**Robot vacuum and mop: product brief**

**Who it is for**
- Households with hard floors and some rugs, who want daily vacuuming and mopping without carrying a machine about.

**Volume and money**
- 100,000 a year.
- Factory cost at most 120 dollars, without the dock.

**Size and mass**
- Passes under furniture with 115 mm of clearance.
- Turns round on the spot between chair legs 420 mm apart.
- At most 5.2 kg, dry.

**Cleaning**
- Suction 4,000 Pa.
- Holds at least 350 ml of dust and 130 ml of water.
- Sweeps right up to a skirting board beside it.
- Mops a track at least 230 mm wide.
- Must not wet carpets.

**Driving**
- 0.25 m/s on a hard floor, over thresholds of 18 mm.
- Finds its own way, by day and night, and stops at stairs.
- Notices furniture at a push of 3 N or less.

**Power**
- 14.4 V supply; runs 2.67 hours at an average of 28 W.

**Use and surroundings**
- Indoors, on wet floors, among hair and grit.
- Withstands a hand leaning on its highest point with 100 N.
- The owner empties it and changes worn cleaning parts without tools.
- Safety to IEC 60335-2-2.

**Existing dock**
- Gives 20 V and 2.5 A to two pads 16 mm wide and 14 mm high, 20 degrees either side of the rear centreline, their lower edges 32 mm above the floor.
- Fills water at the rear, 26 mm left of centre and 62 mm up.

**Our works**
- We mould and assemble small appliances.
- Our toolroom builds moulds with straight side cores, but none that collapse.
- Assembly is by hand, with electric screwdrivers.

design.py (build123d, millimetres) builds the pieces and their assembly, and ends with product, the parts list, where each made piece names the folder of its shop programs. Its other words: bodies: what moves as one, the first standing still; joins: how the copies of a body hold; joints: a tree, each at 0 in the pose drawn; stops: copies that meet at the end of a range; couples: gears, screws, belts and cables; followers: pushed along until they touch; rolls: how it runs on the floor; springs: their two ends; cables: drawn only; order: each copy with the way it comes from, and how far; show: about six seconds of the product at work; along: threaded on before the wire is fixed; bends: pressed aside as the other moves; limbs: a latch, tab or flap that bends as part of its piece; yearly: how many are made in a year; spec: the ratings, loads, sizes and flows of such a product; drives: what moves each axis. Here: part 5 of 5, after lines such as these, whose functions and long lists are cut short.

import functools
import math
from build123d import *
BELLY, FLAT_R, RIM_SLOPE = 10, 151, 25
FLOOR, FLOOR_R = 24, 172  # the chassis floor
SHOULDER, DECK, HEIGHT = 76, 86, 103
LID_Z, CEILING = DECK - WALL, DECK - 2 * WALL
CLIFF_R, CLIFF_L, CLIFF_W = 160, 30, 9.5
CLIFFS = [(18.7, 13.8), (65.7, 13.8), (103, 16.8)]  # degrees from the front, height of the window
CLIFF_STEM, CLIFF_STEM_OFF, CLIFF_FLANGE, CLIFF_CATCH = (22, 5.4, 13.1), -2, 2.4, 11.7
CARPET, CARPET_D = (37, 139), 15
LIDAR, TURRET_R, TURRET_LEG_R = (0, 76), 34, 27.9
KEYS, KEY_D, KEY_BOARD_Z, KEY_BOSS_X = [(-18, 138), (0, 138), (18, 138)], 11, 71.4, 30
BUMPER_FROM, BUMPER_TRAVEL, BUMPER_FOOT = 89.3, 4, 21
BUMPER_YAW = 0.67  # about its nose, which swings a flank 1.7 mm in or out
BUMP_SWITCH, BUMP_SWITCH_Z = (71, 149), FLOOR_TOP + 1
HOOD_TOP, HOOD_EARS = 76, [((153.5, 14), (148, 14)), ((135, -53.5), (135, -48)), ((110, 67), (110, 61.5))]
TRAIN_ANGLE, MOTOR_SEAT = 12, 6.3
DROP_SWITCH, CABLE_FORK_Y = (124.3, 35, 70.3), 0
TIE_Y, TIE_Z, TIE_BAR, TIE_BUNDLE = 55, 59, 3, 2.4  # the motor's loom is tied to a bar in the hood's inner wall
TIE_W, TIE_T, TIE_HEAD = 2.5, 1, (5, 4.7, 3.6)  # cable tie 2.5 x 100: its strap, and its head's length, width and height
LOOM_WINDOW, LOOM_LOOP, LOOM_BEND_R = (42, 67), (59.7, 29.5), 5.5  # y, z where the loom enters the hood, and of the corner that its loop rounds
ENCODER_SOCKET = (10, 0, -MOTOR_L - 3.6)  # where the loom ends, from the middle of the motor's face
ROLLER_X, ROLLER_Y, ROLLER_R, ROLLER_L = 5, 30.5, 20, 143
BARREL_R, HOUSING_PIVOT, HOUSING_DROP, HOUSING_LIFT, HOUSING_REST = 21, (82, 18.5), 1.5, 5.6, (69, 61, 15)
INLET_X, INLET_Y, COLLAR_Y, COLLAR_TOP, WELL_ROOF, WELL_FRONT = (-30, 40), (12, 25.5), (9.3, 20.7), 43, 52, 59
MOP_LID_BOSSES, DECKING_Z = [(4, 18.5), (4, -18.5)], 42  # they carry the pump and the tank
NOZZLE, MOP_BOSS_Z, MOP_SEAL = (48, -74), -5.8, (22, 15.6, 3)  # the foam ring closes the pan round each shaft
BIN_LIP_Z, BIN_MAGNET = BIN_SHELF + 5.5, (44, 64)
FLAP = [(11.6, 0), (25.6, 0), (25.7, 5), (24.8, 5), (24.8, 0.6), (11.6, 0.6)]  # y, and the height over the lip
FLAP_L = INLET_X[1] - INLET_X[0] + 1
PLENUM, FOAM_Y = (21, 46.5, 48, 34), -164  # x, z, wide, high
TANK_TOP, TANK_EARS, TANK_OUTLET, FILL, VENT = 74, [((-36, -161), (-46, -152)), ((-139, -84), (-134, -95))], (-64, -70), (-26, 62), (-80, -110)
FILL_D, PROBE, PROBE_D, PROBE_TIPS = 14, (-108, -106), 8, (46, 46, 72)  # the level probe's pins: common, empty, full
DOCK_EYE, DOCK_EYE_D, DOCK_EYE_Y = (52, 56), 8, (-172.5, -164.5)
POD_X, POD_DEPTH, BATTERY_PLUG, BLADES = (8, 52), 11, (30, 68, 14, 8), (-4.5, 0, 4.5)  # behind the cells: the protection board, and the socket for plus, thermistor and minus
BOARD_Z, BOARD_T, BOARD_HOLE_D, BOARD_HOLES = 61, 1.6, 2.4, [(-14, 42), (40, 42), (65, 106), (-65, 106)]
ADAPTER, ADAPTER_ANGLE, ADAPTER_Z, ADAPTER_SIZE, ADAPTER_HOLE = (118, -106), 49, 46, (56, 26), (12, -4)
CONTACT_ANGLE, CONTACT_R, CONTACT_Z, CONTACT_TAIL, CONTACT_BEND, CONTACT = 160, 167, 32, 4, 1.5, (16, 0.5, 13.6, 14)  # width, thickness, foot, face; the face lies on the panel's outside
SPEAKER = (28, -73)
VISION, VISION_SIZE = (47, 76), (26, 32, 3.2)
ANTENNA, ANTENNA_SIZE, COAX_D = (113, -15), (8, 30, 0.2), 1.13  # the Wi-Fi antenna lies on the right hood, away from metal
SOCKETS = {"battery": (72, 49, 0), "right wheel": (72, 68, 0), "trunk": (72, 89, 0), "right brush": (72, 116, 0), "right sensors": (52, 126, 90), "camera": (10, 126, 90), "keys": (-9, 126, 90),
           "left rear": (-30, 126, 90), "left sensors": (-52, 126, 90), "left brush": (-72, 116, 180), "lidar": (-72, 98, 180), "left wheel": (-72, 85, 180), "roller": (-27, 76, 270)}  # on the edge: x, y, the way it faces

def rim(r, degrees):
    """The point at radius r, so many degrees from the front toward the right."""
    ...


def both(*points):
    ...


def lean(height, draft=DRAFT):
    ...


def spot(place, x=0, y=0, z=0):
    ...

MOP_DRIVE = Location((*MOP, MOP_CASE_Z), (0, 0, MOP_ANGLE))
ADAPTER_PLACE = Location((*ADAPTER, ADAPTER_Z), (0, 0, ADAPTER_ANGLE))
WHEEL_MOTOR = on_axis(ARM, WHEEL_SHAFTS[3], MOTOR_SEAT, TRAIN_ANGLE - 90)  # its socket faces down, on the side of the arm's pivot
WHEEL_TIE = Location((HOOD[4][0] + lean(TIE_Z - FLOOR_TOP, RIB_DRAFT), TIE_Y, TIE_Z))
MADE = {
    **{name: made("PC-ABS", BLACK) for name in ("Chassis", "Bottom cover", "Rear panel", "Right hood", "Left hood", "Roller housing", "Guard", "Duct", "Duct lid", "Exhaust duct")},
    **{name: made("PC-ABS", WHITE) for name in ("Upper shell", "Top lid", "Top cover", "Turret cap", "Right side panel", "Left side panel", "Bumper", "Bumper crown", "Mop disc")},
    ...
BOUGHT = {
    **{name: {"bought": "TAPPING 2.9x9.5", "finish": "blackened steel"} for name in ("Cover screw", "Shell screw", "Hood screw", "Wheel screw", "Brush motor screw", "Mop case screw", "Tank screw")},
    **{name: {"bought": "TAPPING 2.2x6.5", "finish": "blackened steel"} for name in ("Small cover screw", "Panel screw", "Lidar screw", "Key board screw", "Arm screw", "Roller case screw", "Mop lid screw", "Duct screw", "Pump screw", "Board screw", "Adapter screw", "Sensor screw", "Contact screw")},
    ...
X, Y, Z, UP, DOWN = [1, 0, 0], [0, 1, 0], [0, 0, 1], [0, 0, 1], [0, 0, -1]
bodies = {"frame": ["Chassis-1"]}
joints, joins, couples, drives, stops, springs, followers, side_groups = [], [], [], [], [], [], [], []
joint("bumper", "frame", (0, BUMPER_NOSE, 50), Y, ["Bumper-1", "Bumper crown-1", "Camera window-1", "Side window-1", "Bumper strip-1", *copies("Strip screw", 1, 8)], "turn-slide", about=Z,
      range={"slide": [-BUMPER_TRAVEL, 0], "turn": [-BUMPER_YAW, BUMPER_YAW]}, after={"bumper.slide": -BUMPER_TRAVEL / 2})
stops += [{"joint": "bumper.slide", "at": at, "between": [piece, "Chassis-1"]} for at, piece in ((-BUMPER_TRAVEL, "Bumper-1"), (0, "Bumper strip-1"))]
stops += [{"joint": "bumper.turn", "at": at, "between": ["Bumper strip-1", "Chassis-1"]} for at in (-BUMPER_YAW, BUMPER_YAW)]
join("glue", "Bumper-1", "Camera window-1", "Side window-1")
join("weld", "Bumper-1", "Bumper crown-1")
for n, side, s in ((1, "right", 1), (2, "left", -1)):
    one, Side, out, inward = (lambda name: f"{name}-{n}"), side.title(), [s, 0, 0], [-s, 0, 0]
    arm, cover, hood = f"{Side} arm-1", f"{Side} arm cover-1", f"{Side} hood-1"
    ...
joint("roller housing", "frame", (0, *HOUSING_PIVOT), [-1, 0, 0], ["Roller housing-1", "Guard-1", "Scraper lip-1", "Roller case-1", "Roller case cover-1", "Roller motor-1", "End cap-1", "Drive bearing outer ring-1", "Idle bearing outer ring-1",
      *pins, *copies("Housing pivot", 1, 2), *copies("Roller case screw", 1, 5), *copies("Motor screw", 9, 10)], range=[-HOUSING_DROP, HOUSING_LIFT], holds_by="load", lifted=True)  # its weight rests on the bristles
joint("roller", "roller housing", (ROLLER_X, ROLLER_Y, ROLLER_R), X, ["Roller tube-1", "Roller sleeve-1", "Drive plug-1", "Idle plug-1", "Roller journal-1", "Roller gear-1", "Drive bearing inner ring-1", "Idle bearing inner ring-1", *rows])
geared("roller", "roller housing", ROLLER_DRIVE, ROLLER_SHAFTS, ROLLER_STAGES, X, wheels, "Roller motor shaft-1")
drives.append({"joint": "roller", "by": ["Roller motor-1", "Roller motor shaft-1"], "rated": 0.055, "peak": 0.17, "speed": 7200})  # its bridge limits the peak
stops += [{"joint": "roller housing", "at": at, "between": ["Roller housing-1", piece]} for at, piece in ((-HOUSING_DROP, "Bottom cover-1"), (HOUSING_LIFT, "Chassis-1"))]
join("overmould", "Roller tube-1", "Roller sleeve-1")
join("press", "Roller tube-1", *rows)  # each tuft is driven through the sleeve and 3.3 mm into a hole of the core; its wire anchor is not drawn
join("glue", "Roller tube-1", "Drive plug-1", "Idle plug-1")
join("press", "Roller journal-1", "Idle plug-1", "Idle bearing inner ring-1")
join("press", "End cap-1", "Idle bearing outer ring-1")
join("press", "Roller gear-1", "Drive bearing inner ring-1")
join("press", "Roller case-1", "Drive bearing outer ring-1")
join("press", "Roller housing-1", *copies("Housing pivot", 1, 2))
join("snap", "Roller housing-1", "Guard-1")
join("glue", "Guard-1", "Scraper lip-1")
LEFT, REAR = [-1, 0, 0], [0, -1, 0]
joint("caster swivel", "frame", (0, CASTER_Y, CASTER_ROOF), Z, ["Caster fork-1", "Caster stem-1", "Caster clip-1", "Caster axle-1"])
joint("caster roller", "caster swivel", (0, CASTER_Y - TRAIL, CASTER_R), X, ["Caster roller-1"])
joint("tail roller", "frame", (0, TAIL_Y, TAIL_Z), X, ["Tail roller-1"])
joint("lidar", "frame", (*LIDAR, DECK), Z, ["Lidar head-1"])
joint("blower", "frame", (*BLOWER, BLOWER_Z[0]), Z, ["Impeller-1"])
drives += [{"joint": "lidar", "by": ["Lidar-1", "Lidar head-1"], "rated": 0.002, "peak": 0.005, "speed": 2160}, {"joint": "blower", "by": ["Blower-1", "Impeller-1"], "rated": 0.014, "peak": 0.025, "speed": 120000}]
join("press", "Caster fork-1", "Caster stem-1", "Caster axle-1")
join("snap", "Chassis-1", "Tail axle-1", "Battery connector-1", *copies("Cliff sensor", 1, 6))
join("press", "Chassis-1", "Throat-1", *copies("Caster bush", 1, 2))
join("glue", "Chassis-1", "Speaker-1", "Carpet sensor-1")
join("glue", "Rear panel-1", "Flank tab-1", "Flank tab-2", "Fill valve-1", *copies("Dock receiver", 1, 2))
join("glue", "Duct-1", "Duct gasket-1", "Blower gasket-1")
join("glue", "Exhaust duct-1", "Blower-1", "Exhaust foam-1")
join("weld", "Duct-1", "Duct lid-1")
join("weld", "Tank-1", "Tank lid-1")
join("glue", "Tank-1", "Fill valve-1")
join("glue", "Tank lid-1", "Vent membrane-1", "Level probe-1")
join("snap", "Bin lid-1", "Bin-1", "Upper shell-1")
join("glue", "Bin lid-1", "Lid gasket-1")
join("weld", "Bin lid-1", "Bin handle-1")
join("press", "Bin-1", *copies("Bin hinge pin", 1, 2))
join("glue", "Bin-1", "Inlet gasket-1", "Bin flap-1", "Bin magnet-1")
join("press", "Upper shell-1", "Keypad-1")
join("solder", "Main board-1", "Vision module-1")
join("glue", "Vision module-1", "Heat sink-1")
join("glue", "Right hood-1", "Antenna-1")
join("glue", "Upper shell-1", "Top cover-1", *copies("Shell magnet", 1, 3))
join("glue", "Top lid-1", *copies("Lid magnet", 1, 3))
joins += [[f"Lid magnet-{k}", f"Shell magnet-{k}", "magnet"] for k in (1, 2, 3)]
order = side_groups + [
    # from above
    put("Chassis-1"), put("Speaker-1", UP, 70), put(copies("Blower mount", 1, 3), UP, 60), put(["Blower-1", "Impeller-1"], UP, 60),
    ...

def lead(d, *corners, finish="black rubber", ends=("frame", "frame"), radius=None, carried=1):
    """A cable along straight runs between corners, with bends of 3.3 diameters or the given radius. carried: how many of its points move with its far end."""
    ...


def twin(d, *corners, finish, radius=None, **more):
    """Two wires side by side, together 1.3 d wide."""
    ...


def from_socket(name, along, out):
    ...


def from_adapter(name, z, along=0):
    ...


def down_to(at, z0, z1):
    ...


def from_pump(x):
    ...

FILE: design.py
def wheel_loom(side, s, along, out):
    """From the main board through the hood's window to the tie; from there in a free loop down past the encoder, and up into its socket. The loop unrolls as the wheel drops."""
    (window_y, window_z), (loop_y, loop_z), (start, turn) = LOOM_WINDOW, LOOM_LOOP, from_socket(f"{side} wheel", along, out)
    tie_x, (x, y, z) = spot(WHEEL_TIE, TIE_BUNDLE / 2)[0], spot(WHEEL_MOTOR, *ENCODER_SOCKET)
    in_hood = [(x, window_y, window_z), *down_to((tie_x, TIE_Y), window_z, TIE_Z - TIE_W), (x, loop_y, loop_z), (x, y + lean(z - loop_z, TRAIN_ANGLE), loop_z), (x, y, z)]
    return twin(2, start, turn, (turn.X, window_y, window_z), *((s * p[0], *p[1:]) for p in in_hood), finish=RED, ends=("frame", f"{side} arm"), radius=LOOM_BEND_R, carried=4)


def antenna_lead():
    """From the vision module's side up past the heat sink, under the shell's ribs, and along the hood's roof to the antenna's pads."""
    (x, y), pads = (VISION[0] + VISION_SIZE[0] / 2, VISION[1]), ANTENNA[1] + ANTENNA_SIZE[1] / 2 - 3
    socket, under, roof = BOARD_Z + BOARD_T + VISION_SIZE[2] / 2, CEILING - 9, HOOD_TOP + ANTENNA_SIZE[2] + COAX_D / 2
    return lead(COAX_D, (x, y, socket), (x + 3.5, y, socket), (x + 5, y, under), (x + 28, y, under), (ANTENNA[0], y, roof), (ANTENNA[0], pads, roof), finish="grey plastic")


# Rails: the pack gives 14.4 V, 8 A at most, through a 10 A fuse and the main switch to the motors' drivers; a step-down converter makes 5 V, 1.5 A for the vision module,
# camera, lidar and amplifier; a regulator makes 3.3 V, 0.3 A for the controller and the sensors.
# The main switch is a transistor that the power key or a pulse on docking turns on, and the controller holds; a long press or its watchdog drops it, and all rails with it. The robot is built and shipped off.
# The dock gives 20 V, 2.5 A to the rear contacts; a charger chip gives the pack 2 A up to 16.8 V, ends at 0.2 A, and waits outside 0 to 45 C by the pack's thermistor.
# Wheels and roller: one H-bridge each, limited to 1 A and 2.2 A, on doubled pins of the sockets "right wheel", "left wheel", "roller"; the wheels' encoders and drop switches share their sockets.
# Side brushes and mops: one low-side switch each, with its diode and a shunt by which the controller stops a jammed motor; the pump likewise, without the shunt.
# Their sockets are "right brush", "left brush", "left rear" and "trunk", which the adapter board hands on. A mop stalls at 1.75 A, on pins of 2 A.
# Blower: its own driver, with speed command and tacho, 2.8 A and 5 A at the peak, on three 3 A pins of the trunk and two of its own socket. Both contacts: 3 A pins, doubled in the trunk.
# Speaker, right rear cliff sensor and right dock receiver: over the trunk too. The tank's level probe and the left dock receiver: socket "left rear". The bin's Hall sensor is on the main board.
# Cliff, bumper, carpet and wall sensors: sockets "right sensors", "left sensors" and "left rear". There is no stop button: these inputs, the drop switches and the keys halt the drives.
# The vision module's radio reaches its antenna over a coaxial lead of 50 ohm.
# The leads of keys and lidar have loops that let the top be held 80 mm up while they are plugged; the roller's lets its motor be plugged under the chassis.
# The wheel motors' looms are of fine-stranded wire; each is tied in its hood, with a service loop from the tie to the motor for the arm's whole drop.
RED, YELLOW, BLUE, HOSE = "red plastic", "yellow plastic", "blue plastic", "#dfe8ea rubber"
cliff = lambda k, s: rim(CLIFF_R + CLIFF_STEM_OFF, s * CLIFFS[k][0])
cliff_top = lambda k: CLIFFS[k][1] + CLIFF_STEM[2]
contact_at = lambda s: (s * rim(CONTACT_R - 3.5, CONTACT_ANGLE)[0], rim(CONTACT_R - 3.5, CONTACT_ANGLE)[1])
cables = [
    *(lead(d, *from_socket("battery", along, 7), (79, y, 57), (BATTERY_PLUG[0] + x, y, 57), (BATTERY_PLUG[0] + x, BATTERY_PLUG[1] - BATTERY_PLUG[3] / 2 + 0.1, 57), finish=finish)
      for x, (d, along, y, finish) in zip(BLADES, ((1.6, -6, 52, "black plastic"), (1.6, 2, 58.5, RED), (1, 8, 60.7, YELLOW)))),
    *wheel_loom("right", 1, -2, 15),
    *wheel_loom("left", -1, 2, 18),
    *twin(1.2, *from_socket("right wheel", 3, 12), (92, 54, 78.6), *down_to(DROP_SWITCH, 78.6, DROP_SWITCH[2] + 5), finish=BLUE),
    *twin(1.2, *from_socket("left wheel", -3, 14), (-90, 54, 78.6), *down_to(both(DROP_SWITCH)[1], 78.6, DROP_SWITCH[2] + 5), finish=BLUE),
    *twin(1.6, *from_socket("roller", 0, 6), (-45, 70, 74), (-64, 66, 76), (-64, 40, 76), (-36, 39, 73), (-24, 41, 66.5), (-23.5, 53, 65), (-31, 53.2, 64.1), finish=RED, ends=("frame", "roller housing")),
    *twin(1.5, *from_socket("lidar", 0, 7), (-79, 101, 75), (-42, 104, 75), (-42, 92, 75), (-68, 88, 75), (-67, LIDAR[1], 75), (LIDAR[0] - 32, LIDAR[1], 75), finish=YELLOW),
    antenna_lead(),
    *twin(1.5, *from_socket("camera", 0, 8), (SOCKETS["camera"][0], 144, 56), (SOCKETS["camera"][0], 152, 56), finish=YELLOW),
    *twin(1, *from_socket("keys", 0, 5), (-11, 131, 53), (-46, 132, 53), (-46, 140, 53), *down_to((SOCKETS["keys"][0], KEYS[0][1]), 55, KEY_BOARD_Z - 4.4), finish=YELLOW),
    *twin(1.2, *from_socket("right sensors", 6, 6), *down_to(CARPET, 55, BELLY + 20.3), finish=BLUE),
    *twin(1.2, *from_socket("right sensors", -4.5, 6), (88, 131, 60), (114, 109, 59), (138, 79, 57), (164, 56, 51), (165, 47, 51), finish=BLUE),
    *(c for s, side in ((1, "right"), (-1, "left")) for c in (
        *twin(1.5, *from_socket(f"{side} brush", 0, 3), (s * 88, 102, 64), (s * 90.5, 94, 60.5), finish=RED),
        *twin(1.2, *from_socket(f"{side} sensors", 3 * s, 10), *down_to(cliff(0, s), 60, cliff_top(0)), finish=BLUE),
        *twin(1.2, *from_socket(f"{side} sensors", 0, 7), *down_to((s * BUMP_SWITCH[0], 137), 48, BUMP_SWITCH_Z + 2.9), (s * BUMP_SWITCH[0], BUMP_SWITCH[1] - 5, BUMP_SWITCH_Z + 2.9), finish=BLUE),
        *twin(1.2, *from_socket(f"{side} sensors", -2.5 * s, 8), (s * 88, 131.5, 62), (s * 114, 109, 61.5), (s * 137, 80, 60), *down_to(cliff(1, s), 52, cliff_top(1)), finish=BLUE))),
    lead(5.5, *from_socket("trunk", 0, 56), (157.2, 60, 64), (157.2, -62, 62), spot(ADAPTER_PLACE, ADAPTER_SIZE[0] / 2 + 8, 0, BOARD_T + 2.4), spot(ADAPTER_PLACE, ADAPTER_SIZE[0] / 2, 0, BOARD_T + 2.4)),
    *twin(1.5, *from_socket("left rear", 2, 9), (-86, 134, 66), (-114, 110, 66), (-138, 80, 66), (-156, 60, 66), (-156, -60, 68), (-146, -77, 68.5), (-116, -69, 68.5), finish=RED),
    *twin(1.2, *from_socket("left rear", -2, 11), (-86, 135, 69), (-115, 110, 69), (-139, 80, 69), (-159, 60, 62), (-159, -20, 60), *down_to(cliff(2, -1), 48, cliff_top(2)), finish=BLUE),
    lead(1.4, *from_socket("left rear", -6, 13), (-87, 138, 69), (-117, 112, 69), (-141, 82, 69), (-159.5, 61, 70), (-159.5, -58, 72), (-140, -90, 78), (-124, -110, 77.5), (PROBE[0] - PROBE_D / 2 - 1.5, PROBE[1], 77.5), finish=BLUE),
    lead(1.4, *from_socket("left rear", -8, 13), (-87, 138, 66), (-117, 112, 66), (-141, 82, 66), (-159.5, 61, 65.5), (-159.5, -58, 64), *((*rim(FLOOR_R + 1.6, -a), 62) for a in range(118, 156, 9)),
         (-DOCK_EYE[0], DOCK_EYE_Y[1] + 6, DOCK_EYE[1]), (-DOCK_EYE[0], DOCK_EYE_Y[1], DOCK_EYE[1]), finish=BLUE),
    lead(1.4, *from_adapter("receiver", 68), (78, -128, 66), (DOCK_EYE[0], DOCK_EYE_Y[1] + 8, DOCK_EYE[1]), (DOCK_EYE[0], DOCK_EYE_Y[1], DOCK_EYE[1]), finish=BLUE),
    *twin(1.5, *from_adapter("mop", 68.5), (114.5, -84, 68.5), finish=RED),
    *twin(1.5, *from_adapter("pump", 60), spot(MOP_DRIVE, 26, -13, 38), finish=RED),
    *(lead(1.4, *from_adapter("blower", z, along), (76, -130, z - 2), (52, y, 56), (28, y, 56), finish=finish) for along, z, y, finish in ((-5, 62, -147, RED), (0, 65, -149, "black plastic"))),
    *twin(1.2, *from_adapter("cliff", 64), (152, -76, 56), *down_to(cliff(2, 1), 52, cliff_top(2)), finish=BLUE),
    *twin(1.2, *from_adapter("speaker", 73), (90, -66, 73), (76, -60.5, 40), (46, -60, 18.8), (SPEAKER[0] + 6, SPEAKER[1] + 5, 18.8), finish=YELLOW),
    lead(1.5, *from_adapter("contacts", 60, 1), (92, -146, 56), *down_to(contact_at(1), 50, CONTACT_Z + CONTACT[1]), finish=RED),
    lead(1.5, *from_adapter("contacts", 64, -1), (90, -148, 64), (52, -165, 69), (0, -172, 69.3), (-41, -168.5, 69.3), (-43, -167, 46), (-49, -162, 38), (*contact_at(-1), CONTACT_Z + CONTACT[1] + 0.8), finish="black plastic"),
    # water: silicone hoses of 2 mm bore from the tank to the pump, and on to the two nozzles; they stand among the cables
    lead(3.6, *down_to(TANK_OUTLET, DECKING_Z - 6, 24), (-40, -63, 24), (44, -63, 24), (*from_pump(20)[1][:2], 26), *from_pump(20)[::-1], finish=HOSE),
    lead(3.6, *from_pump(14), *down_to(NOZZLE, 34, 20), finish=HOSE),
    lead(3.6, *from_pump(26), (*from_pump(26)[1][:2], 33), (-24, -65, 33), *down_to((-NOZZLE[0], NOZZLE[1]), 33, 20), finish=HOSE),
]
SPIN = {"right brush": 1, "left brush": -1, "right mop": -1, "left mop": 1, "roller": -2, "lidar": 2, "blower": -4}
working = lambda turns: {name: 360 * turns * rate for name, rate in SPIN.items()}

product = {
    "name": "Robot vacuum and mop",
    "yearly": 100000,
    "pieces": {**{name: {"folder": name.lower().replace(" ", "_"), **piece} for name, piece in MADE.items()}, **BOUGHT},
    "bodies": bodies, "joins": joins, "joints": joints, "stops": stops, "couples": couples, "followers": followers, "springs": springs, "drives": drives,
    "bends": [["Throat-1", "Roller housing-1"]],  # the throat's foot is bonded on the collar with neutral silicone adhesive, and moves with it; it is listed with the frame
    "limbs": [{"name": "bin flap", "of": "Bin flap-1", "box": [[-FLAP_L, FLAP[0][0] - 1, -1], [FLAP_L, FLAP[4][0] - 0.6, 1]], "at": [ROLLER_X, FLAP[4][0] - 0.6, BIN_LIP_Z + FLAP[4][1] / 2], "axis": LEFT, "range": [0, 60]}],
    "rolls": {"along": Y, "wheels": [["right wheel", "Tyre-1"], ["left wheel", "Tyre-2"], ["caster roller", "Caster roller-1"]]},
    "cables": cables,
    "order": order,
    "show": [
        {"move": working(1), "seconds": 1, "steady": True},
        {"move": {"roll": 400, **working(4)}, "seconds": 2, "steady": True},
        {"move": {"bumper.slide": -BUMPER_TRAVEL / 2, "bumper.turn": BUMPER_YAW, "roll": 412, **working(4.5)}, "seconds": 0.3, "steady": True},
        {"move": {"bumper.slide": -BUMPER_TRAVEL, "bumper.turn": 0, "roller housing": HOUSING_LIFT, "roll": 420, **working(5)}, "seconds": 0.3, "steady": True},
        {"move": {"bumper.slide": 0, "roller housing": 0, "caster swivel": 180, "roll": 380, **working(6)}, "seconds": 0.7, "steady": True},
        {"move": {"roll": 100, **working(9)}, "seconds": 1.7, "steady": True},
    ],
    "spec": {"size": [365, None, HEIGHT], "grams": 4600, "volts": 14.4, "watts": 28, "run_hours": 2.67,
             "flows": [{"of": "air", "bar": 0.04, "in": [ROLLER_X, sum(INLET_Y) / 2, WELL_ROOF], "out": [PLENUM[0], FOAM_Y + 3, PLENUM[1]], "open": {"bin flap": 60}}]},
}
